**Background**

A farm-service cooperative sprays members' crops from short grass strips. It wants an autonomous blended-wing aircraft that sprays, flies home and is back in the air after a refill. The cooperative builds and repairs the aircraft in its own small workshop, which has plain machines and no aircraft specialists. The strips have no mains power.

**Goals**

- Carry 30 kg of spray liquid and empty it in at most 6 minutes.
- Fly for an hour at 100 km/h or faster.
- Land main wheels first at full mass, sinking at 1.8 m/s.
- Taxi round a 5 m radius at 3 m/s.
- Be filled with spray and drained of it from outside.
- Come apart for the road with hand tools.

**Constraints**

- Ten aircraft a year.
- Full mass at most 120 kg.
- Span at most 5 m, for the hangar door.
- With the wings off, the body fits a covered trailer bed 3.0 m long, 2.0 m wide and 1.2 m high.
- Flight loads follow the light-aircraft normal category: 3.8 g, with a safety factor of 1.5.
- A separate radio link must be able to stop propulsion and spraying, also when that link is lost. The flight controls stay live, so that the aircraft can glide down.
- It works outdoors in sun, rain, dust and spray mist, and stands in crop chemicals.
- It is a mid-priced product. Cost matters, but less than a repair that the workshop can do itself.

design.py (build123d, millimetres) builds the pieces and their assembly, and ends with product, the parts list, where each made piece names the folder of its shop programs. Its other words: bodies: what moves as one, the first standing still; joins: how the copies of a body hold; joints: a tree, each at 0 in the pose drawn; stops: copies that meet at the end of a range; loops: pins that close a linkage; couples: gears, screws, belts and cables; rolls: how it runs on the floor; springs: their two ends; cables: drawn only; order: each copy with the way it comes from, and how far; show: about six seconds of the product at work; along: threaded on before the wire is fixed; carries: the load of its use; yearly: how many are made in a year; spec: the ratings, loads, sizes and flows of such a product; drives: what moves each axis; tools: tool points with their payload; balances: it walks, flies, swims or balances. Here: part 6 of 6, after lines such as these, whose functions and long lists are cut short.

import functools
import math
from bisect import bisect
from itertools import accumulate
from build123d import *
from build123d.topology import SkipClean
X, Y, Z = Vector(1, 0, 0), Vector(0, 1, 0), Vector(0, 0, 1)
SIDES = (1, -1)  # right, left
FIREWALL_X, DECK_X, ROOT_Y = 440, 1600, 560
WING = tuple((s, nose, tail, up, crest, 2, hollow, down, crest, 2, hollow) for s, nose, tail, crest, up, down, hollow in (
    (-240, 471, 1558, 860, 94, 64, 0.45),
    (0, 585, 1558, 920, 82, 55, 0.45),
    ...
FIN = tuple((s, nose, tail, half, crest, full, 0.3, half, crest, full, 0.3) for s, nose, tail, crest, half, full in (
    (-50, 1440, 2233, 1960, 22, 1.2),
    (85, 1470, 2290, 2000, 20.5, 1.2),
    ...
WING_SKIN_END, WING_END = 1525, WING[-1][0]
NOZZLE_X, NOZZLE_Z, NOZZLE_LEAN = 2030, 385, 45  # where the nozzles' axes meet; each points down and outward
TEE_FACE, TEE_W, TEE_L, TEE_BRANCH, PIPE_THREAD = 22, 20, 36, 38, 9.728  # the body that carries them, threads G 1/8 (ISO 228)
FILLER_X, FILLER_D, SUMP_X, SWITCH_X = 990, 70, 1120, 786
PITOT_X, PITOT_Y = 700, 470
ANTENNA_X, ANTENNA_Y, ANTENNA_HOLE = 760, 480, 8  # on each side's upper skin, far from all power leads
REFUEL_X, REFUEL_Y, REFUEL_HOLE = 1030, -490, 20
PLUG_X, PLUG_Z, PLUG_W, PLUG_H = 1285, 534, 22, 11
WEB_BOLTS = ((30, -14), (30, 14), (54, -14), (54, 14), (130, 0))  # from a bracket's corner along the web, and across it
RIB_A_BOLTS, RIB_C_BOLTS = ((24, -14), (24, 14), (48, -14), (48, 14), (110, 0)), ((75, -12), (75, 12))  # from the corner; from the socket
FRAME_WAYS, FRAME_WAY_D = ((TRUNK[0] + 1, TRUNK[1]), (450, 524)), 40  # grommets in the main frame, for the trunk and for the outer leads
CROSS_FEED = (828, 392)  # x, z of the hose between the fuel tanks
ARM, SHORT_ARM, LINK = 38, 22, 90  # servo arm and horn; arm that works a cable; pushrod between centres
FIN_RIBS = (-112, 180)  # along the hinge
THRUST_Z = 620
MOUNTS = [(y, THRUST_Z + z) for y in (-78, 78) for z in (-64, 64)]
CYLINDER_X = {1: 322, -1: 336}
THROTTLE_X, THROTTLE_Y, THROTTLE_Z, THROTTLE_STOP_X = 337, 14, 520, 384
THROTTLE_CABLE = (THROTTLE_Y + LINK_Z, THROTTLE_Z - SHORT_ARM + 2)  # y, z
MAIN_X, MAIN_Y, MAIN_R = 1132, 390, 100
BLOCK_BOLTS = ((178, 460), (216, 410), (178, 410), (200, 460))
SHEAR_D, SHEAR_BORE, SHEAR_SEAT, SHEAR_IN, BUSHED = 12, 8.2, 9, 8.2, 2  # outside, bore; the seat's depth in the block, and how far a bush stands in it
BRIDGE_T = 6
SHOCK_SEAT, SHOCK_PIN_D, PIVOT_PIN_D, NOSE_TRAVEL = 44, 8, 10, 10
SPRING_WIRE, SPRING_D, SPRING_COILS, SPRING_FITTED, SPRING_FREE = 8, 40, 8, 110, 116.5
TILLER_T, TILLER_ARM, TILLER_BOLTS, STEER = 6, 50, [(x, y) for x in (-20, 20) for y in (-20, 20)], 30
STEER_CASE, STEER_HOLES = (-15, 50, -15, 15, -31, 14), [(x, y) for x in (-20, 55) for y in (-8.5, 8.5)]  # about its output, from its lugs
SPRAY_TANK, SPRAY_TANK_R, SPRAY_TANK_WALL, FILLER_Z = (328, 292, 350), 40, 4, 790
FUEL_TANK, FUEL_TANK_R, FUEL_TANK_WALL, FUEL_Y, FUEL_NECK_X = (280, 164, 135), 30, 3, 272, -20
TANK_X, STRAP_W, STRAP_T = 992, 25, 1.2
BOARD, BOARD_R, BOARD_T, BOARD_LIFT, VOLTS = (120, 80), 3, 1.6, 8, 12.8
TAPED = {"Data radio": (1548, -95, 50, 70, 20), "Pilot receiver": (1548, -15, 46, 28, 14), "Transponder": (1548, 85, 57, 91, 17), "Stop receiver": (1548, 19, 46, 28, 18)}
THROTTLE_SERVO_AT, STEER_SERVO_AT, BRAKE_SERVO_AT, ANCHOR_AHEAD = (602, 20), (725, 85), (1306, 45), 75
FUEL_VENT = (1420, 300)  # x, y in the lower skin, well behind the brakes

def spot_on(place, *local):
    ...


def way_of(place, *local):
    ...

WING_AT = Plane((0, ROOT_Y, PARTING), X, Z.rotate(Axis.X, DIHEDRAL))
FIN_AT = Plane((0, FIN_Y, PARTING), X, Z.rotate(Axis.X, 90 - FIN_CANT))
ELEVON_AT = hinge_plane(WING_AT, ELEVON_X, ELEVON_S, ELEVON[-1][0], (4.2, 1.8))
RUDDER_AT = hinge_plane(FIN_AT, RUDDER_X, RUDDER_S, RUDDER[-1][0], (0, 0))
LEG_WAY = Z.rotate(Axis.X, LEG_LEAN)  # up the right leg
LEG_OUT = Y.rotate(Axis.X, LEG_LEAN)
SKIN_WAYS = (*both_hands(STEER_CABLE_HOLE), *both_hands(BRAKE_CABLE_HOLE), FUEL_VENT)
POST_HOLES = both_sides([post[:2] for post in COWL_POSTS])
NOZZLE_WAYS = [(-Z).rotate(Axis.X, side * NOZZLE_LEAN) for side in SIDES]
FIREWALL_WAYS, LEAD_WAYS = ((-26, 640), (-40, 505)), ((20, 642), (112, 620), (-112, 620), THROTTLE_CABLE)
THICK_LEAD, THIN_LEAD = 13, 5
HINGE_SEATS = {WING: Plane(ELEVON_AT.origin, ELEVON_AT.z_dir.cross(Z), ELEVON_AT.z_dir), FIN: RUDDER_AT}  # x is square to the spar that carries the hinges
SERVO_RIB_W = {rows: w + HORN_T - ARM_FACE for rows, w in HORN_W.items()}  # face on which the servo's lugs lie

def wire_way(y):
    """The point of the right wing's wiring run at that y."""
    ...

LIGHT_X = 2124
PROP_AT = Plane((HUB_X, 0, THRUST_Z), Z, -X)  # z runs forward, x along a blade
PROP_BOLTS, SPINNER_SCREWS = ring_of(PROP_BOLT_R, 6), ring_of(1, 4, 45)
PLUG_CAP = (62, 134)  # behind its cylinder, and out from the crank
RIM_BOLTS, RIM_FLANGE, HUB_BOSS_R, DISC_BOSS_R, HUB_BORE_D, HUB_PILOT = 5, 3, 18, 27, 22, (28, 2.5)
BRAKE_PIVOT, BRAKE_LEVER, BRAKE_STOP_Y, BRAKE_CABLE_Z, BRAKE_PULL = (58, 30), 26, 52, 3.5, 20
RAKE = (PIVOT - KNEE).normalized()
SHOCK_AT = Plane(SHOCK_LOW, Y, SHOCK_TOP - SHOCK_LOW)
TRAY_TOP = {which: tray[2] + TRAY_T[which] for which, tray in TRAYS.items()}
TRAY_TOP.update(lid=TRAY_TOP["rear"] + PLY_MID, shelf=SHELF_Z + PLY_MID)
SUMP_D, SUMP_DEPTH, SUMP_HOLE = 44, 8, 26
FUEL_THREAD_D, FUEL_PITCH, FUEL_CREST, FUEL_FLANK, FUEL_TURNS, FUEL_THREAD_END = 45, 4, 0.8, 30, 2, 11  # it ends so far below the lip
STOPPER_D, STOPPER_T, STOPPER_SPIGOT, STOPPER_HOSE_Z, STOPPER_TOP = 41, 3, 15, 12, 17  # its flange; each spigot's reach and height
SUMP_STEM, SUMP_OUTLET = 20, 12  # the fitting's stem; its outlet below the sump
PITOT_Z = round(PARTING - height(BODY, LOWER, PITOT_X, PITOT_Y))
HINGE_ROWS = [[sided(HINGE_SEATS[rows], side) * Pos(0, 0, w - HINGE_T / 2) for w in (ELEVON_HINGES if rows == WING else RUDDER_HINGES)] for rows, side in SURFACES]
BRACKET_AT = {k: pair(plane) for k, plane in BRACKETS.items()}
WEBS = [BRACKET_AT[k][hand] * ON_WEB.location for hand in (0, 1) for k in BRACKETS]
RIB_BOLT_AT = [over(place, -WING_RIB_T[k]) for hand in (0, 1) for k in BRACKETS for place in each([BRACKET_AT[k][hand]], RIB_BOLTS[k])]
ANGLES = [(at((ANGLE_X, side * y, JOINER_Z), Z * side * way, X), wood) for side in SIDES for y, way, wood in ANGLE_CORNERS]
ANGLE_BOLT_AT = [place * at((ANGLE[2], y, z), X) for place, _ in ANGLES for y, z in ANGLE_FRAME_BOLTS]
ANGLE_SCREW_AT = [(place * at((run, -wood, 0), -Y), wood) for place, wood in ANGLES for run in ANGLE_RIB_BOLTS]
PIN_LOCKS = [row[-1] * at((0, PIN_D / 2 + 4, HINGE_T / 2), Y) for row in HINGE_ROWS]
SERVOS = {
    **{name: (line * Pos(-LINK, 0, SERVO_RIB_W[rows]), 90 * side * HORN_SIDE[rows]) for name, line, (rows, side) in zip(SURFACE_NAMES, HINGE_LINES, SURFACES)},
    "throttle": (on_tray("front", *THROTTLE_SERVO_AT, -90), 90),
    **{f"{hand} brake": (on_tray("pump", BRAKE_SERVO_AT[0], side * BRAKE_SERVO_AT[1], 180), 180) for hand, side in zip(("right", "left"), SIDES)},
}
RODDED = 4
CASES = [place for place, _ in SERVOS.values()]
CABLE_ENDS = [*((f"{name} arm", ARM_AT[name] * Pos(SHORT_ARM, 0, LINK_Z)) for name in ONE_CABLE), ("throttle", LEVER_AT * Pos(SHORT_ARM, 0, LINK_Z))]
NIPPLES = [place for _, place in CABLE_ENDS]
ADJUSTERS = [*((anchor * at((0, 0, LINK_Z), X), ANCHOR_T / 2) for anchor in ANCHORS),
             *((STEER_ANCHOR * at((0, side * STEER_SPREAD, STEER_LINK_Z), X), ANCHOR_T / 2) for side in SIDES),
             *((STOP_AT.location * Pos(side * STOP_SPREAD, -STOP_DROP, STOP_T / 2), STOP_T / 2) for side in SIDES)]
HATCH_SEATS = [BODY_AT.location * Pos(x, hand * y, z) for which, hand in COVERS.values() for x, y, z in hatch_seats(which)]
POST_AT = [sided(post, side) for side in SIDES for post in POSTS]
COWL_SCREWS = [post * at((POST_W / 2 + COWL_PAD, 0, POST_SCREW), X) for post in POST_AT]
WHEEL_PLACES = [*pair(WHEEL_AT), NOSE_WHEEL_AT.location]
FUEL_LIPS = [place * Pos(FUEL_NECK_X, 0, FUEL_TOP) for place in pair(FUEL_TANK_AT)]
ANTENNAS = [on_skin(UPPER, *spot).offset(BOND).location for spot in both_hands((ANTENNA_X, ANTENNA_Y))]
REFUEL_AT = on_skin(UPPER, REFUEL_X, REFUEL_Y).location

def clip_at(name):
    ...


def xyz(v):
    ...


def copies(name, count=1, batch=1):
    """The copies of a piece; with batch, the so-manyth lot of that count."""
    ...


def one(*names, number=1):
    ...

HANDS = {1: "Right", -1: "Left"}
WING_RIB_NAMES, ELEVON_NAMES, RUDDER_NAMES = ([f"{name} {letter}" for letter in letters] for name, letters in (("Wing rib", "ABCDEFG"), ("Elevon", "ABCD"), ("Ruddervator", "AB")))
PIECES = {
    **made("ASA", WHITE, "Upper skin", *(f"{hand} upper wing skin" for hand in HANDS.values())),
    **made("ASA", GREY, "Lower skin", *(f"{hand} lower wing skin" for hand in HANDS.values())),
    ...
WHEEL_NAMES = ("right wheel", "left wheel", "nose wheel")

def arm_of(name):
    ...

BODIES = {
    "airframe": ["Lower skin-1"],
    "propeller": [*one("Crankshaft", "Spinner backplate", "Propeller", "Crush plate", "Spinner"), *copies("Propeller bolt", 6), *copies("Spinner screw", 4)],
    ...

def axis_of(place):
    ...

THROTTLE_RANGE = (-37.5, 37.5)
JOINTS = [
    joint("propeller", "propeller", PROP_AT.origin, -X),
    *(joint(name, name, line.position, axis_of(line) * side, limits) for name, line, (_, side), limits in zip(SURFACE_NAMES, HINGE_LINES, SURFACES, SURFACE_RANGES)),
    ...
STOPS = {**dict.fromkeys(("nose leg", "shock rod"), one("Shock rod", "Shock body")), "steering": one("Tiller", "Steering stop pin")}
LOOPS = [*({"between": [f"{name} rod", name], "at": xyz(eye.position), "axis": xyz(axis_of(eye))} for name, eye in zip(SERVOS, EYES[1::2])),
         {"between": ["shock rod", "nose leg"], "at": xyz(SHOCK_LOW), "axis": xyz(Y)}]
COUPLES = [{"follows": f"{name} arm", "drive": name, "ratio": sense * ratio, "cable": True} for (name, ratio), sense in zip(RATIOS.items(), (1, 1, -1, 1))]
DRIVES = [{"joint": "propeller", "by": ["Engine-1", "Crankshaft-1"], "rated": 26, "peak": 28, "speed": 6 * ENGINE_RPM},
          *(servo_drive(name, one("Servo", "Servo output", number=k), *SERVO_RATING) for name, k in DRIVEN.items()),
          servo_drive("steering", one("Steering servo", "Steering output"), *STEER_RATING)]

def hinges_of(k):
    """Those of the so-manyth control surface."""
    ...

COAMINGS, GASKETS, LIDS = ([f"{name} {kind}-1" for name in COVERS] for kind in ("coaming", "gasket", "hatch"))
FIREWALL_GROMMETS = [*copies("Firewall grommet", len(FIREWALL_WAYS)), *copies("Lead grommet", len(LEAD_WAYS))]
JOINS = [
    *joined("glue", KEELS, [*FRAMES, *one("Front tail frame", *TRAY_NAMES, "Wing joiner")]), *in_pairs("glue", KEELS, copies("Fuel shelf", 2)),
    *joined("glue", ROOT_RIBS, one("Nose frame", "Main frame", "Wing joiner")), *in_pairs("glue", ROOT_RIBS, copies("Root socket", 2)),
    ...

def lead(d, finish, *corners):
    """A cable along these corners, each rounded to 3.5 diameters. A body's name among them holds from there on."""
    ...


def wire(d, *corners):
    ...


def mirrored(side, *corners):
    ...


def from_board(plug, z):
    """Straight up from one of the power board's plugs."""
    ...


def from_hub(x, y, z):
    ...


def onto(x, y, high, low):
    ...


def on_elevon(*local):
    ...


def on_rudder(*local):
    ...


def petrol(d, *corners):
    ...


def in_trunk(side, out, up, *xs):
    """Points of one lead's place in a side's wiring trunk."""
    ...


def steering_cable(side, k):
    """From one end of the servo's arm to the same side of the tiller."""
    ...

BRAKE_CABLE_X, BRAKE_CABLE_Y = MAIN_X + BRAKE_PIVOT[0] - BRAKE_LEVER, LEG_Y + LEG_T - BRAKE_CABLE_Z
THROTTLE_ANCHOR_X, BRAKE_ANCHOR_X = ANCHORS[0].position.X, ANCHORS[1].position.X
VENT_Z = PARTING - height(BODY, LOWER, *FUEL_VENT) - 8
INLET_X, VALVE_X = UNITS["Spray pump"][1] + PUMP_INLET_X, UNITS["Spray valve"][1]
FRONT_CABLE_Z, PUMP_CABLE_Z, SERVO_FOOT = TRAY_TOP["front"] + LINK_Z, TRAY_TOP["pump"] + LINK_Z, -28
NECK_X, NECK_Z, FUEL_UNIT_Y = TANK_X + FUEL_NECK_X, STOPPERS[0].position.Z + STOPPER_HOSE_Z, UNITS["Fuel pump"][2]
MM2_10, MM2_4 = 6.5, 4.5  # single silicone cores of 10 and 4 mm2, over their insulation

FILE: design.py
# Supply. The battery (12.8 V, 12 Ah) has two fuses on its plus terminal, and each branch passes a pole of the master switch.
# Through the 80 A fuse and cores of 10 mm2 (plus, minus and three phases) the controller cranks the engine while its start line
# is fed, and then charges the battery from the same machine (14.4 V, 25 A). Through the 30 A fuse and cores of 4 mm2
# (plus and minus) the battery feeds the power board (12.8 V, 25 A), whose rails have a fuse each:
#   ignition 1.2 A and fuel pump 1 A, both through the stop relay;
#   spray pump 5 A and spray valve 0.5 A, each switched by a transistor; the valve shuts without power;
#   autopilot 3.1 A, with what it supplies and reads: radio, transponder, satellite receivers, radar, flow meter and both level probes at 5 V;
#   stop receiver 0.1 A, which has its own radio link, and the board's 5 V;
#   servo hub, which makes 7.4 V, 20 A (40 A peak) for seven servos (5.2 A each at stall, encoder inside), two tip lights, the pilot's
#     receiver and the autopilot's backup input, and passes 12 V to the steering servo (8 A at stall). The pilot's receiver overrides
#     the autopilot at the hub.
# Stop. The board's 5 V reaches the autopilot only through the stop receiver's contact. The autopilot reads it, and its isolated outputs
# switch it onto four lines: run (the stop relay), start, valve and spray pump. So a stop ends spark, fuel, cranking and spray, whatever
# the autopilot asks; the servos stay live, to glide and to brake. After a stop the autopilot waits for a new start command.
# Crank sensor and head probes go to the ignition, which reports speed and temperatures to the autopilot. The autopilot commands
# the hub by a serial lead.
# Fuel. The tanks lie in series: vent, right tank, left tank, header tank, pump, carburettor; so air reaches the header only when
# both are empty. They are filled backward through the refuelling valve, until the vent runs; every way has a bore of 5, so that
# 2 l/min raise 0.2 bar. Every joint lies in the two fuel bays.
# But for the battery's cores, each lead is drawn as one sheath, without its plugs and ties, and each control cable at its sheath's diameter
CABLES = [
    wire(THICK_LEAD, (425, *FIREWALL_WAYS[0]), (510, *FIREWALL_WAYS[0])),  # starter-generator to its controller, 3 x 10 mm2
    lead(MM2_10, "red rubber", *onto(710, -90, 719, 743), (735, -11, 743), (764, -11, 743)),  # 80 A fuse to master switch
    lead(MM2_10, "red rubber", *onto(786, -11, 722, 650), (786, -135, 650), (555, -135, 640), (555, -87, 640)),  # master switch to controller
    wire(MM2_10, (682, 5, 704.5), (630, 5, 706), *onto(600, -30, 706, 648), (570, -30, 648)),  # battery's minus to controller
    lead(MM2_4, "red rubber", *onto(670, -90, 719, 738), (720, 11, 738), (764, 11, 738)),  # 30 A fuse to master switch
    lead(MM2_4, "red rubber", *onto(786, 11, 722, 673), (765, 90, 673), *in_trunk(1, -6, 7, 765, 1263), (1263, 109, 660), (1263, 109, 576)),  # master switch to board
    wire(MM2_4, (698, 5, 703.5), (745, 45, 704), (745, 120, 660), *in_trunk(1, -6, -6, 745, 1271), (1271, 109, 645), (1271, 109, 576)),  # battery's minus to board
    wire(3, *from_board("start", 680), (1342, -125, 680), (1310, -170, 660), *in_trunk(-1, -6, -6, 1285, 525), (525, -125, 648), (525, -87, 648)),  # start line, from the board
    wire(3, (1300, -136, 650), *in_trunk(-1, 6, -6, 1300, 585), (585, -120, 690), (585, 50, 690), *onto(555, 50, 690, 636)),  # engine speed and temperatures
    wire(4, *from_board("ignition", 666), *in_trunk(1, 2, 1, 1291, 555), *onto(555, 95, 667, 636)),
    wire(4, *from_board("fuel pump", 670), (1358, 70, 670), (1358, -100, 640), (1350, -200, 630), (1255, -440, 550), (1225, -440, 520), (1165, -440, 520), (1120, -440, 555), (895, -440, 555), *onto(895, FUEL_UNIT_Y, 555, 524)),
    wire(4, *from_board("stop", 650), (1400, 40, 650), *onto(*TAPED["Stop receiver"][:2], 640, TRAY_TOP["rear"] + TAPED["Stop receiver"][4])),
    wire(5, *from_board("spray pump", 612), *onto(1388, 103, 612, 538), *onto(1440, -75, 538, 482)),
    wire(4, *from_board("valve", 628), *onto(1385, 122, 628, 530), *onto(VALVE_X, 70, 530, 486)),
    wire(6, *from_board("servos", 615), *from_hub(1403, 20, 615)[::-1]),
    wire(5, *from_board("autopilot", 630), (1325, -8, 630)),
    wire(THIN_LEAD, (510, 95, 620), (490, 95, 620), (465, 112, 620), (420, 112, 620), (CYLINDER_X[1] + PLUG_CAP[0], PLUG_CAP[1], THRUST_Z)),  # right spark plug
    wire(THIN_LEAD, (510, 55, 620), (480, 55, 620), (480, -112, 620), (425, -112, 620), (CYLINDER_X[-1] + PLUG_CAP[0], -PLUG_CAP[1], THRUST_Z)),  # left
    wire(THIN_LEAD, (425, *LEAD_WAYS[0]), (470, *LEAD_WAYS[0]), *onto(525, 45, 672, 636)),  # crank sensor and head probes
    wire(4, (1330, -25, 610), *from_hub(1403, -25, 610)[::-1]),  # autopilot to hub
    wire(3, *from_hub(1447, -15, 620), *onto(*TAPED["Pilot receiver"][:2], 620, TRAY_TOP["rear"] + TAPED["Pilot receiver"][4])),  # pilot's receiver to hub
    wire(4, *from_hub(1405, 50, 640), (1405, 184, 640), *in_trunk(1, 8, -6, 1300, 620), (620, 184, 555), *onto(602, 10, 555, 578)),  # throttle servo
    wire(4, *from_hub(1418, 50, 636), (1418, 192, 636), *in_trunk(1, 10, 6, 1230, 722), (722, 186, 555), *onto(722, STEER_SERVO_AT[1], 555, TRAY_TOP["front"] + STEER_CASE[4])),  # steering servo
    *(wire(4, *from_hub(1447, y, 610), *onto(1485, y, 610, 530), *onto(BRAKE_SERVO_AT[0] - 55, side * 45, 500, 360), *onto(BRAKE_SERVO_AT[0] - 17, side * 45, 360, 378)) for side, y in zip(SIDES, (20, 0))),  # brake servos
    *(wire(5, *from_hub(1431, 10 + 40 * side, 615), *mirrored(side, (1431, 215, 615), (PLUG_X, 420, PLUG_Z), (PLUG_X, ROOT_Y - 20, PLUG_Z))) for side in SIDES),  # to the wing roots
    *(wire(4, *mirrored(side, (PLUG_X - 3, ROOT_Y + 20, PLUG_Z), (PLUG_X - 3, 610, PLUG_Z), wire_way(660) - X * 2.5, wire_way(1390) - X * 2.5,
                        on_elevon(-LINK + 15, 0, SERVO_RIB_W[WING] - 55), on_elevon(-LINK + 15, 0, SERVO_RIB_W[WING] + SERVO_FOOT))) for side in SIDES),  # elevon servos
    *(wire(3, *mirrored(side, (PLUG_X + 3, ROOT_Y + 20, PLUG_Z), (PLUG_X + 3, 610, PLUG_Z), wire_way(660) + X * 2.5, wire_way(2040) + X * 2.5,
                        *(spot_on(WING_AT.location, LIGHT_X - back, WING_END - 6 - back, 0) for back in (45, 1)))) for side in SIDES),  # tip lights
    *(wire(4, *from_hub(1447, 10 + 38 * side, 612), *mirrored(side, (1600, 60, 600), (1900, 85, 550), (2015, 85, 535), spot_on(FIN_AT.location, 2030, -20, 3),
                                                             spot_on(FIN_AT.location, 2040, 60, 4), on_rudder(-88, 0, FIN_RIBS[0] - 20), on_rudder(-88, 0, SERVO_RIB_W[FIN] + SERVO_FOOT))) for side in SIDES),  # ruddervator servos
    *(wire(3, (1330, y, 632), *onto(*TAPED[name][:2], 632, TRAY_TOP["rear"] + TAPED[name][4])) for name, y in (("Data radio", -110), ("Transponder", -20))),
    *(wire(3, (1260, y, 620), (1243, y, 620), *mirrored(side, (1243, 110, 615), (1258, 125, 610), (1258, 200, 610), (1250, 460, 560), (1228, 460, 524), (1170, 460, 524), (1120, 460, 560),
                                                       *onto(ANTENNA_X, ANTENNA_Y, 560, place.position.Z)))
      for side, y, place in zip(SIDES, (-30, -60), ANTENNAS)),  # satellite receivers
    *(wire(3, (x, y, 662), (x, y, 676), (1252, side * 142, 676), (1254, side * 146, 640), (1254, side * 177, 640), *in_trunk(side, 1, -13, 1200, 1060), *onto(NECK_X, side * FUEL_Y, NECK_Z + 16, NECK_Z + STOPPER_TOP - STOPPER_HOSE_Z))
      for side, x, y in zip(SIDES, (1300, 1300), (-30, -60))),  # level probes
    wire(3, (1330, -60, 622), *onto(1485, -42, 622, 500), *onto(1365, 80, 500, 390), (1395, 80, 390)),  # radar
    wire(3, (1330, -70, 622), *onto(1485, -30, 630, 500), *onto(VALVE_X + 22, 70, 500, 448)),  # flow meter
    lead(4, "clear", (PITOT_X, PITOT_Y, PITOT_Z + 12), (PITOT_X, PITOT_Y, 515), (1260, 440, 515), (1365, 215, 622), (1365, 140, 638), (1365, -35, 645), (1330, -35, 645)),  # pitot
    petrol(8, (NECK_X + STOPPER_SPIGOT, FUEL_Y, NECK_Z), (1020, FUEL_Y, NECK_Z), (1100, 235, 640), *onto(1146, 235, 640, 584), (1240, 250, 584), *onto(*FUEL_VENT, 540, VENT_Z)),  # vent, overboard
    petrol(8, (NECK_X - STOPPER_SPIGOT, FUEL_Y, NECK_Z), (920, FUEL_Y, NECK_Z), (834, 222, 640), *((CROSS_FEED[0], y, CROSS_FEED[1]) for y in (215, -215)),
           (834, -222, 640), (920, -FUEL_Y, NECK_Z), (NECK_X - STOPPER_SPIGOT, -FUEL_Y, NECK_Z)),  # right tank to left tank
    petrol(8, (NECK_X + STOPPER_SPIGOT, -FUEL_Y, NECK_Z), (1030, -FUEL_Y, NECK_Z), *onto(1146, -230, 636, 520), (1146, FUEL_UNIT_Y, 520), (1075, FUEL_UNIT_Y, 520)),  # left tank to header
    petrol(8, spot_on(REFUEL_AT, 0, 0, -24), (REFUEL_X, REFUEL_Y, 520), (REFUEL_X, FUEL_UNIT_Y - 30, 520)),  # refuelling valve to header
    petrol(8, (985, FUEL_UNIT_Y, 510), (930, FUEL_UNIT_Y, 510)),  # header to pump
    lead(THICK_LEAD, "#b5482a rubber", (860, FUEL_UNIT_Y, 510), (760, FUEL_UNIT_Y, 510), (600, -110, 505), (520, *FIREWALL_WAYS[1]), (415, *FIREWALL_WAYS[1]), (356, -14, 518)),  # to the carburettor, in a fire sleeve
    lead(12, "clear", (SUMP_X + 22, 0, 360), (1290, 0, 360), *onto(INLET_X, -75, 354, TRAY_TOP["pump"])),  # sump to spray pump
    lead(12, "clear", (INLET_X, -39, 450), (INLET_X, 70, 430), (VALVE_X - 35, 70, 430)),  # to the valve
    lead(12, "clear", (VALVE_X + 35, 70, 430), (1640, 70, 430), (1720, 0, 440), (1765, 0, 432), (1870, 0, NOZZLE_Z), (NOZZLE_X - TEE_BRANCH, 0, NOZZLE_Z)),  # to the nozzles
    wire(THIN_LEAD, "throttle arm", NIPPLES[0].position - Y * 6, "airframe", (THROTTLE_ANCHOR_X, -35, FRONT_CABLE_Z), *onto(THROTTLE_ANCHOR_X, -108, FRONT_CABLE_Z, 560), (530, -40, 540),
         (490, *THROTTLE_CABLE), (THROTTLE_STOP_X, *THROTTLE_CABLE), "throttle", NIPPLES[-1].position + X * 6),
    *(steering_cable(side, k) for k, side in enumerate(SIDES)),
    *(wire(5, f"{hand.lower()} brake arm", *mirrored(side, NIPPLES[1].position + Y * 6, "airframe", (BRAKE_ANCHOR_X, 100, PUMP_CABLE_Z), (BRAKE_ANCHOR_X, 185, PUMP_CABLE_Z), (1195, 228, 425), (1190, 255, 335), (1170, 282, 305),
                                                    (BRAKE_CABLE_X - 3, BRAKE_CABLE_Y - 8, 192), (BRAKE_CABLE_X, BRAKE_CABLE_Y, 172), (BRAKE_CABLE_X, BRAKE_CABLE_Y, MAIN_R + BRAKE_STOP_Y), f"{hand.lower()} brake",
                                                    (BRAKE_CABLE_X, BRAKE_CABLE_Y, MAIN_R + BRAKE_PIVOT[1] + 4))) for side, hand in HANDS.items()),
]


# ---------------------------------------------------------------- order of assembly
def put(names, way=None, travel=60):
    return {"put": list(names), **({"from": xyz(way), "travel": travel} if way is not None else {})}


def group(name, way, travel, *steps):
    """Built aside, then put in as one."""
    return {"group": name, "steps": list(steps)}, put([f"@{name}"], way, travel)


def led(names, *moves):
    return {"put": list(names), "path": [xyz(move) for move in moves]}


def tied(names):
    return {"put": names, "in_place": "tied"}


def adjuster_steps(m):
    way = axis_of(ADJUSTERS[m - 1][0])
    return put([f"Cable adjuster-{m}"], way, 40), put([f"Adjuster nut-{2 * m - 1}"], way, 20), put([f"Adjuster nut-{2 * m}"], -way, 20)


def end_steps(body):
    """The eyes of the control cables on a body, with their screws."""
    return [step for k, (on, place) in enumerate(CABLE_ENDS, 1) if on == body
            for step in (put(one("Cable nipple", "Nipple ball", number=k), axis_of(place), 15), put([f"Nipple screw-{k}"], axis_of(place), 20))]


def servo_steps(k):
    name, up, m = list(SERVOS)[k - 1], axis_of(CASES[k - 1]), k - RODDED
    servo, arm = put(one("Servo", "Servo output", number=k), up), (put([arm_of(name)], up, 20), put([f"Arm screw-{k}"], up, 20))
    if m <= 0:
        return servo, put(copies("Servo screw", 4, k), up, 30), *arm
    return (put([f"Nut plate-{m}"], -up), servo, put(copies("Servo bolt", 4, m), up, 40), *arm, *end_steps(f"{name} arm"),
            *group(f"anchor {m}", up, 40, put([f"Cable anchor-{m}"]), *adjuster_steps(m)))


def steering_end_steps(batch):
    return *(put(one("Steering eye", "Steering ball", number=k), Z, 15) for k in (2 * batch - 1, 2 * batch)), put(copies("Steering screw", 2, batch), Z, 25)


def steering_servo_steps():
    return (put(["Steering nut plate-1"], -Z), put(one("Steering servo", "Steering output"), Z), put(copies("Steering servo bolt", 4), Z, 40), put(["Double servo arm-1"], Z, 20),
            put(["Steering arm screw-1"], Z, 20), *steering_end_steps(1), *group("steering anchor", Z, 50, put(["Steering anchor-1"]), *adjuster_steps(4), *adjuster_steps(5)))


def hinge_steps(k, aft):
    """The hinges of the so-manyth control surface go onto their spar."""
    before, count = sum(map(len, HINGE_ROWS[:k - 1])), len(HINGE_ROWS[k - 1])
    return put(hinges_of(k), aft, 30), *(put(copies(name, before + count)[before:], -aft, 20) for name in ("Hinge washer", "Hinge screw"))


def bracket_steps(k, rib):
    """A bracket of the so-manyth wing goes into the corner of its rib and the web; then its doubler and its bolts."""
    n, off_rib = 2 * k - (rib == 0), axis_of(BRACKET_AT[rib][k - 1])
    into_web, on_ribs = axis_of(WEBS[n - 1]), lambda name: copies(name, len(RIB_BOLT_AT) // 2, k)[slice(len(RIB_A_BOLTS)) if rib == 0 else slice(len(RIB_A_BOLTS), None)]
    on_web = lambda name: copies(name, len(WEB_BOLTS), n)
    return (put([f"{'Spar' if rib else 'Root'} bracket-{k}"], (off_rib - into_web).normalized(), 30), put([f"Spar doubler-{n}"], Z, 120),
            put(on_web("Bracket bolt"), -into_web, 30), put(on_web("Bracket washer"), into_web, 10.5), put(on_web("Bracket nut"), into_web, 9),
            put(on_ribs("Rib bolt"), off_rib, 25), put(on_ribs("Rib washer"), -off_rib, 15), put(on_ribs("Rib nut"), -off_rib, 15))


def angle_steps(n):
    """The screws through the so-manyth joiner angle and its root rib or keel."""
    way = axis_of(ANGLE_SCREW_AT[2 * n - 1][0])
    rest = () if n % 2 else (-X * 45, Z * 320)  # between the keels they come from above, ahead of the rear tray
    return led(copies("Angle washer", 2, n), way * 15, *rest), led(copies("Angle screw", 2, n), way * 25, *rest), put(copies("Angle screw nut", 2, n), -way, 15)


def link_steps(k):
    """The pushrod with a ball link on each end, then the screws through the balls."""
    up, aft = axis_of(CASES[k - 1]), way_of(CASES[k - 1], X)
    ends = [put(one("Link eye", "Link ball", number=2 * k - end), aft * (1 - 2 * end), 30) for end in (1, 0)]
    return *group(f"link {k}", up, 20, put([f"Pushrod-{k}"]), *ends), put(copies("Link screw", 2, k), up, 20)


def unit_steps(names, first, last, up=Z):
    """The tee nuts, the units, and their screws."""
    bolts, nuts = (copies(name, last)[first - 1:] for name in ("Unit bolt", "Unit nut"))
    return put(nuts, -up, 30), put(one(*names), up, 110), put(bolts, up, 100)


def wheel_steps(k, kind):
    """The inner half hub with its bearing, the spacer and the tyre, then the outer half, its bearing and the rim bolts."""
    out, own = axis_of(WHEEL_PLACES[k - 1]), functools.partial(one, number=k if kind == "Main" else 1)
    bearing = lambda n: one("Bearing inner ring", "Bearing outer ring", number=n)
    return (put(own(f"{kind} inner hub")), put(bearing(2 * k - 1), -out, 30), put(own(f"{kind} wheel spacer"), out), put(own(f"{kind} tyre", "Tyre valve" if kind == "Main" else "Nose tyre valve"), out),
            put(own(f"{kind} outer hub"), out), put(bearing(2 * k), out, 30), put(copies("Rim bolt", RIM_BOLTS, k), out))


def main_gear_steps(side, k):
    hand, own, out = HANDS[side], functools.partial(one, number=k), Y * side
    return (*group(f"wheel {k}", out, 90, *wheel_steps(k, "Main"), put(own("Brake disc"), -out), put(copies("Disc screw", 6, k), -out)), put(own("Wheel nut"), out),
            put([f"{hand} caliper-1", *own("Brake lever")], X), put(copies("Caliper bolt", 2, k), -out))


def block_steps(side, k):
    """The block goes in sideways with its drag plate, then forward, so that the plate's tab enters the nose frame."""
    steps_aside = [put([f"Gear block-{k}"]), put([f"Drag plate-{k}"], -Y * side), put(copies("Drag screw", 2, k), -Y * side)]
    return {"group": f"gear block {k}", "steps": steps_aside}, led([f"@gear block {k}"], X * (BRIDGE_T - 0.2), Y * side * 420)


def leg_steps(side, k):
    own, out, (down, outward) = functools.partial(one, number=k), Y * side, mirrored(side, -LEG_WAY, LEG_OUT)
    return (*group(f"leg {k}", down, 130, put([f"{HANDS[side]} main leg-1"]), put(own("Main axle"), out), put(own("Axle washer"), -out), put(own("Axle nut"), -out)),
            *(put(copies(name, 2, k), outward, travel) for name, travel in (("Leg bush", 25), ("Leg bolt", 40))))

def wing_steps(side, k):
    hand, own, out = HANDS[side], functools.partial(one, number=k), Y * side
    up, span, aft, line, square = mirrored(side, WING_AT.z_dir, WING_AT.y_dir, ELEVON_AT.x_dir, ELEVON_AT.z_dir, HINGE_SEATS[WING].x_dir)
    elevon = group(f"elevon {k}", aft, 60, put(own("Elevon A")), *(put(own(name), line, 30) for name in ELEVON_NAMES[1:]), put(own("Elevon horn"), -aft))
    return (*group(f"wing {k}", out, 330, put(own("Main spar")), put(own(*WING_RIB_NAMES[:3:2]), Z, 160), *bracket_steps(k, 0), *bracket_steps(k, 2),
                   put(own(WING_RIB_NAMES[1], *WING_RIB_NAMES[3:]), Z, 160), put([f"Spar cap-{2 * k - 1}"], Z), put([f"Spar cap-{2 * k}"], -Z), put(own("Wing nose strip"), -X),
                   *group(f"rear spar {k}", -Z, 120, put(own("Rear spar")), *hinge_steps(k, square)), put(own("Lock collar"), out, 30),
                   put(own("Wing socket"), -out, 330), put([*copies("Wing pin", 2, k), *own("Root plug")], out, 40),
                   *group(f"elevon servo {k}", -aft, 15, put(own("Wing servo rib")), put(own("Rib grommet"), line, 20), *servo_steps(k)),
                   put([f"{hand} lower wing skin-1"], -up, 120), put([f"{hand} wing tip-1"], up), put([f"{hand} upper wing skin-1"], up, 120),
                   {"put": [f"{hand} wing foam-1"], "in_place": "poured"}, put(own("Tip light"), span, 30),
                   *elevon, put(own("Elevon hinge pin"), line, 1450), put([f"Hinge set screw-{k}"], axis_of(PIN_LOCKS[k - 1]), 30), *link_steps(k), put([f"{hand} wing servo cover-1"], -up)),
            put(own("Wing lock screw"), -Z, 80))


def fin_steps(side, k):
    hand, own = HANDS[side], functools.partial(one, number=k)
    inward, aft, line = mirrored(side, FIN_AT.z_dir, RUDDER_AT.x_dir, RUDDER_AT.z_dir)
    rudder = group(f"ruddervator {k}", aft, 60, put(own("Ruddervator A")), put(own("Ruddervator B"), line, 30), put(own("Ruddervator horn"), -aft))
    return group(f"fin {k}", line, 200, put(own("Fin spar")), *hinge_steps(k + 2, aft), put(own("Lower fin rib", "Upper fin rib"), -aft, 30), put(own("Fin tube"), -line, 330),
                 *group(f"ruddervator servo {k}", -aft, 12, put(own("Fin servo rib")), *servo_steps(k + 2)),
                 put([f"{hand} outer fin skin-1"], -inward), put(own("Fin cap"), inward), put([f"{hand} inner fin skin-1"], inward),
                 *rudder, put(own("Ruddervator hinge pin"), line, 600), put([f"Hinge set screw-{k + 2}"], axis_of(PIN_LOCKS[k + 1]), 30), *link_steps(k + 2), put([f"{hand} fin servo cover-1"], inward))


def shelf_step(name, side):
    """A fuel shelf comes down beside the nuts on the main frame, passes under them, and pushes its tabs into the keel."""
    return led([name], Y * side * 8, Z * 28, Y * side * 50, Z * 320)


def behind_firewall(name, spots):
    """They come from above, through the gap ahead of the front tray."""
    return [led([f"{name}-{k}" for k, (_, z) in enumerate(spots, 1) if z == level_z], X * 28, Z * 320) for level_z in sorted({z for _, z in spots})]


# Leads and hoses are laid as their units go in, before the skins close over them; they have no steps here
# The spray tank is built in, as a sprayer's hopper is: it is filled, rinsed and drained from outside. The fuel tanks pass their hatches, and slide in under the inner ears.
ORDER = [
    put(["Keel-1"]),
    *group("front tray", -Y, 30, put(["Front tray-1"]), *servo_steps(5), *steering_servo_steps(), *unit_steps(("Generator controller", "Ignition"), 1, 4), put(["Battery-1"], Z, 110),
           tied(["Battery strap-1"]), put(one("Main fuses", "Minus lugs"), Z), put(copies("Terminal screw", 2), Z)),
    *group("pump floor", -Y, 30, put(["Pump floor-1"]), *servo_steps(6), *servo_steps(7), *unit_steps(("Spray pump", "Spray valve"), 9, 14), put(["Radar altimeter-1"], -Z)),
    *group("rear tray", -Y, 30, put(["Rear tray-1"]), put([*copies("Damper nut", 4), *copies("Board nut", 4), *copies("Lid nut", 2)], -Z), put([*one(*TAPED), *copies("Damper", 4), *copies("Board spacer", 4)], Z),
           put(one("Autopilot", "Power board"), Z), put([*copies("Autopilot nut", 4), *copies("Board screw", 4)], Z, 100)),
    *group("tray lid", Z, 120, put(["Tray lid-1"]), *unit_steps(["Servo hub"], 15, 16)), put(copies("Lid screw", 2), Z),
    put(["Tank floor-1"], -Y, 30), put(["Keel-2"], -Y, 30),
    *group("nose frame", Z, 460, put(["Nose frame-1"]), *unit_steps(["Master switch"], 17, 18, -X)), put(["Deck frame-1"], Z, 460),
    *group("main frame", Z, 460, put(["Main frame-1"]), put(copies("Frame grommet", 2 * len(FRAME_WAYS)), X, 20)),
    put(copies("Joiner angle", len(ANGLES)), X, 30), put(copies("Angle bolt", len(ANGLE_BOLT_AT)), X, 25), put(copies("Angle nut", len(ANGLE_BOLT_AT)), -X, 20),
    put(["Firewall-1"], -X), put(["Fire shield-1"], -X), put(FIREWALL_GROMMETS, -X), put(["Front tail frame-1"], X), put(copies("Fin socket", 2), X), put(["Middle tail frame-1"], X),
    put(["Nose gear channel-1"], -X, 4), put(copies("Channel washer", 3), X), put(copies("Channel bolt", 3), X), put(copies("Channel nut", 3), -X, 30), put(copies("Cross tube", 2), Y, 330),
    *(step for k, side in enumerate(SIDES, 1) for step in block_steps(side, k)), put(["Gear bridge-1"], Y, 500),
    put(copies("Block bush", 2 * BUSHED), X, 25), put(copies("Block washer", 2 * (len(BLOCK_BOLTS) - BUSHED)), X, 15), put(copies("Block bolt", 8), X, 40),
    *(step for k, side in enumerate(SIDES, 1) for step in group(f"root rib {k}", Y * side, 30, put([f"Root rib-{k}"]), put([f"Root socket-{k}"], -Y * side))),
    *(step for n in range(1, len(ANGLES) + 1) for step in angle_steps(n)), put(["Wing joiner-1"], Y, 1450),
    put(copies("Body nose strip", 2), -Z), put(copies("Shelf bearer", 2), X, 20), put(copies("Shelf bearer", 2, 2), -X, 20),
    *group("shock", -X, 120, put(one("Shock body", "Shock rod")), put(["Shock spring-1"], -SHOCK_AT.z_dir, 140), put(["Spring seat-1"], -SHOCK_AT.y_dir, 40)),
    put(["Upper shock pin-1"], Y), put(["Shock clip-1"], -way_of(clip_at("top"), X), 15),
    put(copies("Cowl post", len(POST_AT)), -X), *behind_firewall("Post washer", POST_HOLES), *behind_firewall("Post screw", POST_HOLES),
    *group("engine", -X, 100, put(one("Engine", "Crankshaft", "Throttle lever")), put(["Baffle-1"], Z, 110), put(copies("Baffle screw", 2), Z),
           *group("engine plate", X, 60, put(["Engine plate-1"]), put(copies("Isolator", 8)[::2], -X), put(copies("Isolator", 8)[1::2], X), put(copies("Standoff", 4), X),
                  put(copies("Snubbing washer", 4), -X), put(copies("Mount bolt", 4), -X, 100)),
           put(copies("Engine bolt", 4), X), *end_steps("throttle")),
    *behind_firewall("Mount washer", MOUNTS), *behind_firewall("Isolator nut", MOUNTS), put(one("Right muffler", "Left muffler"), -Z, 100), put(copies("Muffler bolt", 4), -Z, 100),
    put(["Lower skin-1"], -Z, 260), put(["Rear tail frame-1"], Z, 120), put([*one("Pitot tube", "Right belly shield", "Left belly shield"), *copies("Cable bush", len(SKIN_WAYS))], -Z),
    *(step for k, side in enumerate(SIDES, 1) for step in leg_steps(side, k)),
    shelf_step("Fuel shelf-1", 1), {"group": "fuel shelf", "steps": [put(["Fuel shelf-2"]), *unit_steps(("Fuel pump", "Header tank"), 5, 8)]}, shelf_step("@fuel shelf", -1),
    *group("nose leg", -RAKE, 200, put(["Nose leg-1"]), put(["Spindle-1"], -Z), put(["Cable stop-1"], RAKE, 450), put(["Cheek-1"], Y), put(["Cheek-2"], -Y), put(["Pivot sleeve-1"], Y),
           put(["Pivot bush-1"], Y), put(["Pivot bush-2"], -Y), put(["Steering stop pin-1"], Y), *adjuster_steps(6), *adjuster_steps(7)),
    led(["Pivot pin-1"], Y * 60, Z * 420), put(["Lower shock pin-1"], Y), put(["Pivot clip-1", "Shock clip-2"], -way_of(clip_at("low"), X), 15),
    *group("fork", -Z, 100, put(["Fork block-1"]), put(one("Swivel inner ring", "Swivel outer ring"), Z), put(["Swivel spacer-1"], -Z), put(one("Swivel inner ring", "Swivel outer ring", number=2), -Z),
           put(["Tiller-1"], Z), put(copies("Tiller screw", 4), Z), put(copies("Tiller post", 2), Z), put(copies("Tiller post screw", 2), -Z, 70), *steering_end_steps(2),
           put(["Fork plate-1"], Y), put(copies("Fork screw", 4), Y), put(["Nose axle-1"], -Y), put(["Fork screw-5"], Y), put(["Fork spacer-2"], -Y),
           *group("nose wheel", -Y, 70, *wheel_steps(3, "Nose")), put(["Fork spacer-1"], -Y), put(["Fork plate-2"], -Y), put(copies("Fork screw", 5, 2), -Y)),
    put(["Spindle washer-1"], -Z, 25), put(["Spindle nut-1"], -Z, 25),
    *(step for k, side in enumerate(SIDES, 1) for step in main_gear_steps(side, k)),
    put(["Spray tank-1"], Z, 440), tied(copies("Spray tank strap", 2)), put(["Sump seal-1"], -Z, 80), put(["Sump fitting-1"], -Z, 80),
    *(put(one(name), -X) for name in ("Spinner backplate", "Propeller", "Crush plate")), put(copies("Propeller bolt", 6), -X, 80), put(["Spinner-1"], -X, 100),
    *(put([f"Spinner screw-{k}"], way_of(PROP_AT.location, x, y, 0), 30) for k, (x, y) in enumerate(SPINNER_SCREWS, 1)),
    *(step for k, side in enumerate(SIDES, 1) for step in wing_steps(side, k)),
    *group("upper skin", Z, 300, put(["Upper skin-1"]), put(COAMINGS, -Z, 260), put([*copies("Hatch insert", len(HATCH_SEATS)), *GASKETS, *copies("Satellite antenna", 2)], Z),
           put(["Refuelling valve-1"], axis_of(REFUEL_AT))), put(one("Filler collar", "Switch boot"), Z), put(["Tail deck-1"], Z, 200),
    *(led([f"Fuel tank-{k}"], Z * 60, Y * side * 12, Z * 200) for k, side in enumerate(SIDES, 1)), tied(copies("Fuel tank strap", 4)), put(copies("Fuel seal", 2), Z), put(copies("Fuel stopper", 2), Z, 150),
    *({**led([f"Fuel cap nut-{k}"], Z * 4 * FUEL_PITCH, Z * 80), "lead": FUEL_PITCH, "at": xyz(lip.position)} for k, lip in enumerate(FUEL_LIPS, 1)),
    *(step for k, side in enumerate(SIDES, 1) for step in fin_steps(side, k)),
    *group("fairing", -Z, 120, put(["Front fairing-1"]), *group("rear fairing", X, 60, put(["Rear fairing-1"]), put(["Nozzle tee-1"], -X, 90), put(copies("Tee screw", 2), -Z),
                                                               *(put([f"Nozzle-{k}"], way) for k, way in enumerate(NOZZLE_WAYS, 1)))),
    *(step for side, hand in HANDS.items() for step in group(f"{hand.lower()} cowl", Y * side, 260, put([f"{hand} cowl-1"]), put([f"{hand} cowl liner-1"], Z - Y * side))),
    *(put([f"Cowl screw-{k}"], axis_of(place), 40) for k, place in enumerate(COWL_SCREWS, 1)),
    put([*LIDS, "Filler cap-1"], Z), put(copies("Hatch screw", len(HATCH_SEATS)), Z),
]


def flown(turns, roll=0, pitch=0, yaw=0, **others):
    """The controls' places after so many turns of the propeller."""
    return {"propeller": 360 * turns, "right elevon": pitch - roll, "left elevon": pitch + roll, "right ruddervator": pitch + yaw, "left ruddervator": pitch - yaw,
            **{name.replace("_", " "): value for name, value in others.items()}}


product = {
    "name": "Autonomous blended-wing crop sprayer",
    "yearly": 10,
    "pieces": PIECES,
    "bodies": BODIES,
    "joins": JOINS,
    "joints": JOINTS,
    "stops": [{"joint": j["name"], "at": end, "between": STOPS[j["name"]]} for j in JOINTS if j["name"] in STOPS for end in j["range"]],
    "loops": LOOPS,
    "couples": COUPLES,
    "drives": DRIVES,
    "springs": [{"copy": "Shock spring-1", "from": ["shock rod", xyz(spot_on(SHOCK_AT.location, 0, 0, SHOCK_SEAT))], "to": ["shock", xyz(spot_on(SHOCK_AT.location, 0, 0, SHOCK_SEAT + SPRING_FITTED))]}],
    "rolls": {"along": [-1, 0, 0], "wheels": list(map(list, zip(WHEEL_NAMES, ("Main tyre-1", "Main tyre-2", "Nose tyre-1"))))},
    "cables": CABLES,
    "order": ORDER,
    "balances": True,  # it flies
    "tools": [{"on": "Spray tank-1", "at": [TANK_X, 0, TRAY_TOP["tank"] + SPRAY_TANK[2] / 2], "payload_kg": 30}],
    "carries": [{"on": ["Spray tank-1"], "newtons": 300}],
    "show": [
        {"move": flown(1, roll=20, throttle=-30, right_brake=BRAKE_PULL, left_brake=BRAKE_PULL), "seconds": 0.8, "steady": True},
        {"move": flown(2, roll=-20, yaw=20, steering=STEER), "seconds": 0.8, "steady": True},
        {"move": flown(3, yaw=-20, steering=-STEER, throttle=0), "seconds": 0.8, "steady": True},
        {"move": flown(5, steering=0, throttle=THROTTLE_RANGE[1], right_brake=0, left_brake=0), "seconds": 0.8, "steady": True},
        {"move": {**flown(9), "roll": 500}, "seconds": 1.4, "steady": True},
        {"move": {**flown(15, pitch=-20), "roll": 1500}, "seconds": 1.4, "steady": True},
    ],
    "spec": {
        "grams": 62000,
        "size": [None, 4375, None],
        "volts": VOLTS,
        "loads": [{"in": "Spray tank-1", "bar": 0.15}],  # it is vented: its own head of liquid at 4 g
        # The liquid's way as far as the first hose; from there it runs through pump, valve and tee to the nozzles
        "flows": [{"of": "water", "bar": 0.15, "in": [TANK_X, 0, 500], "out": [SUMP_X + 20, 0, TRAY_TOP["tank"] - SUMP_DEPTH - SUMP_OUTLET], "bore": 8}],
    },
}
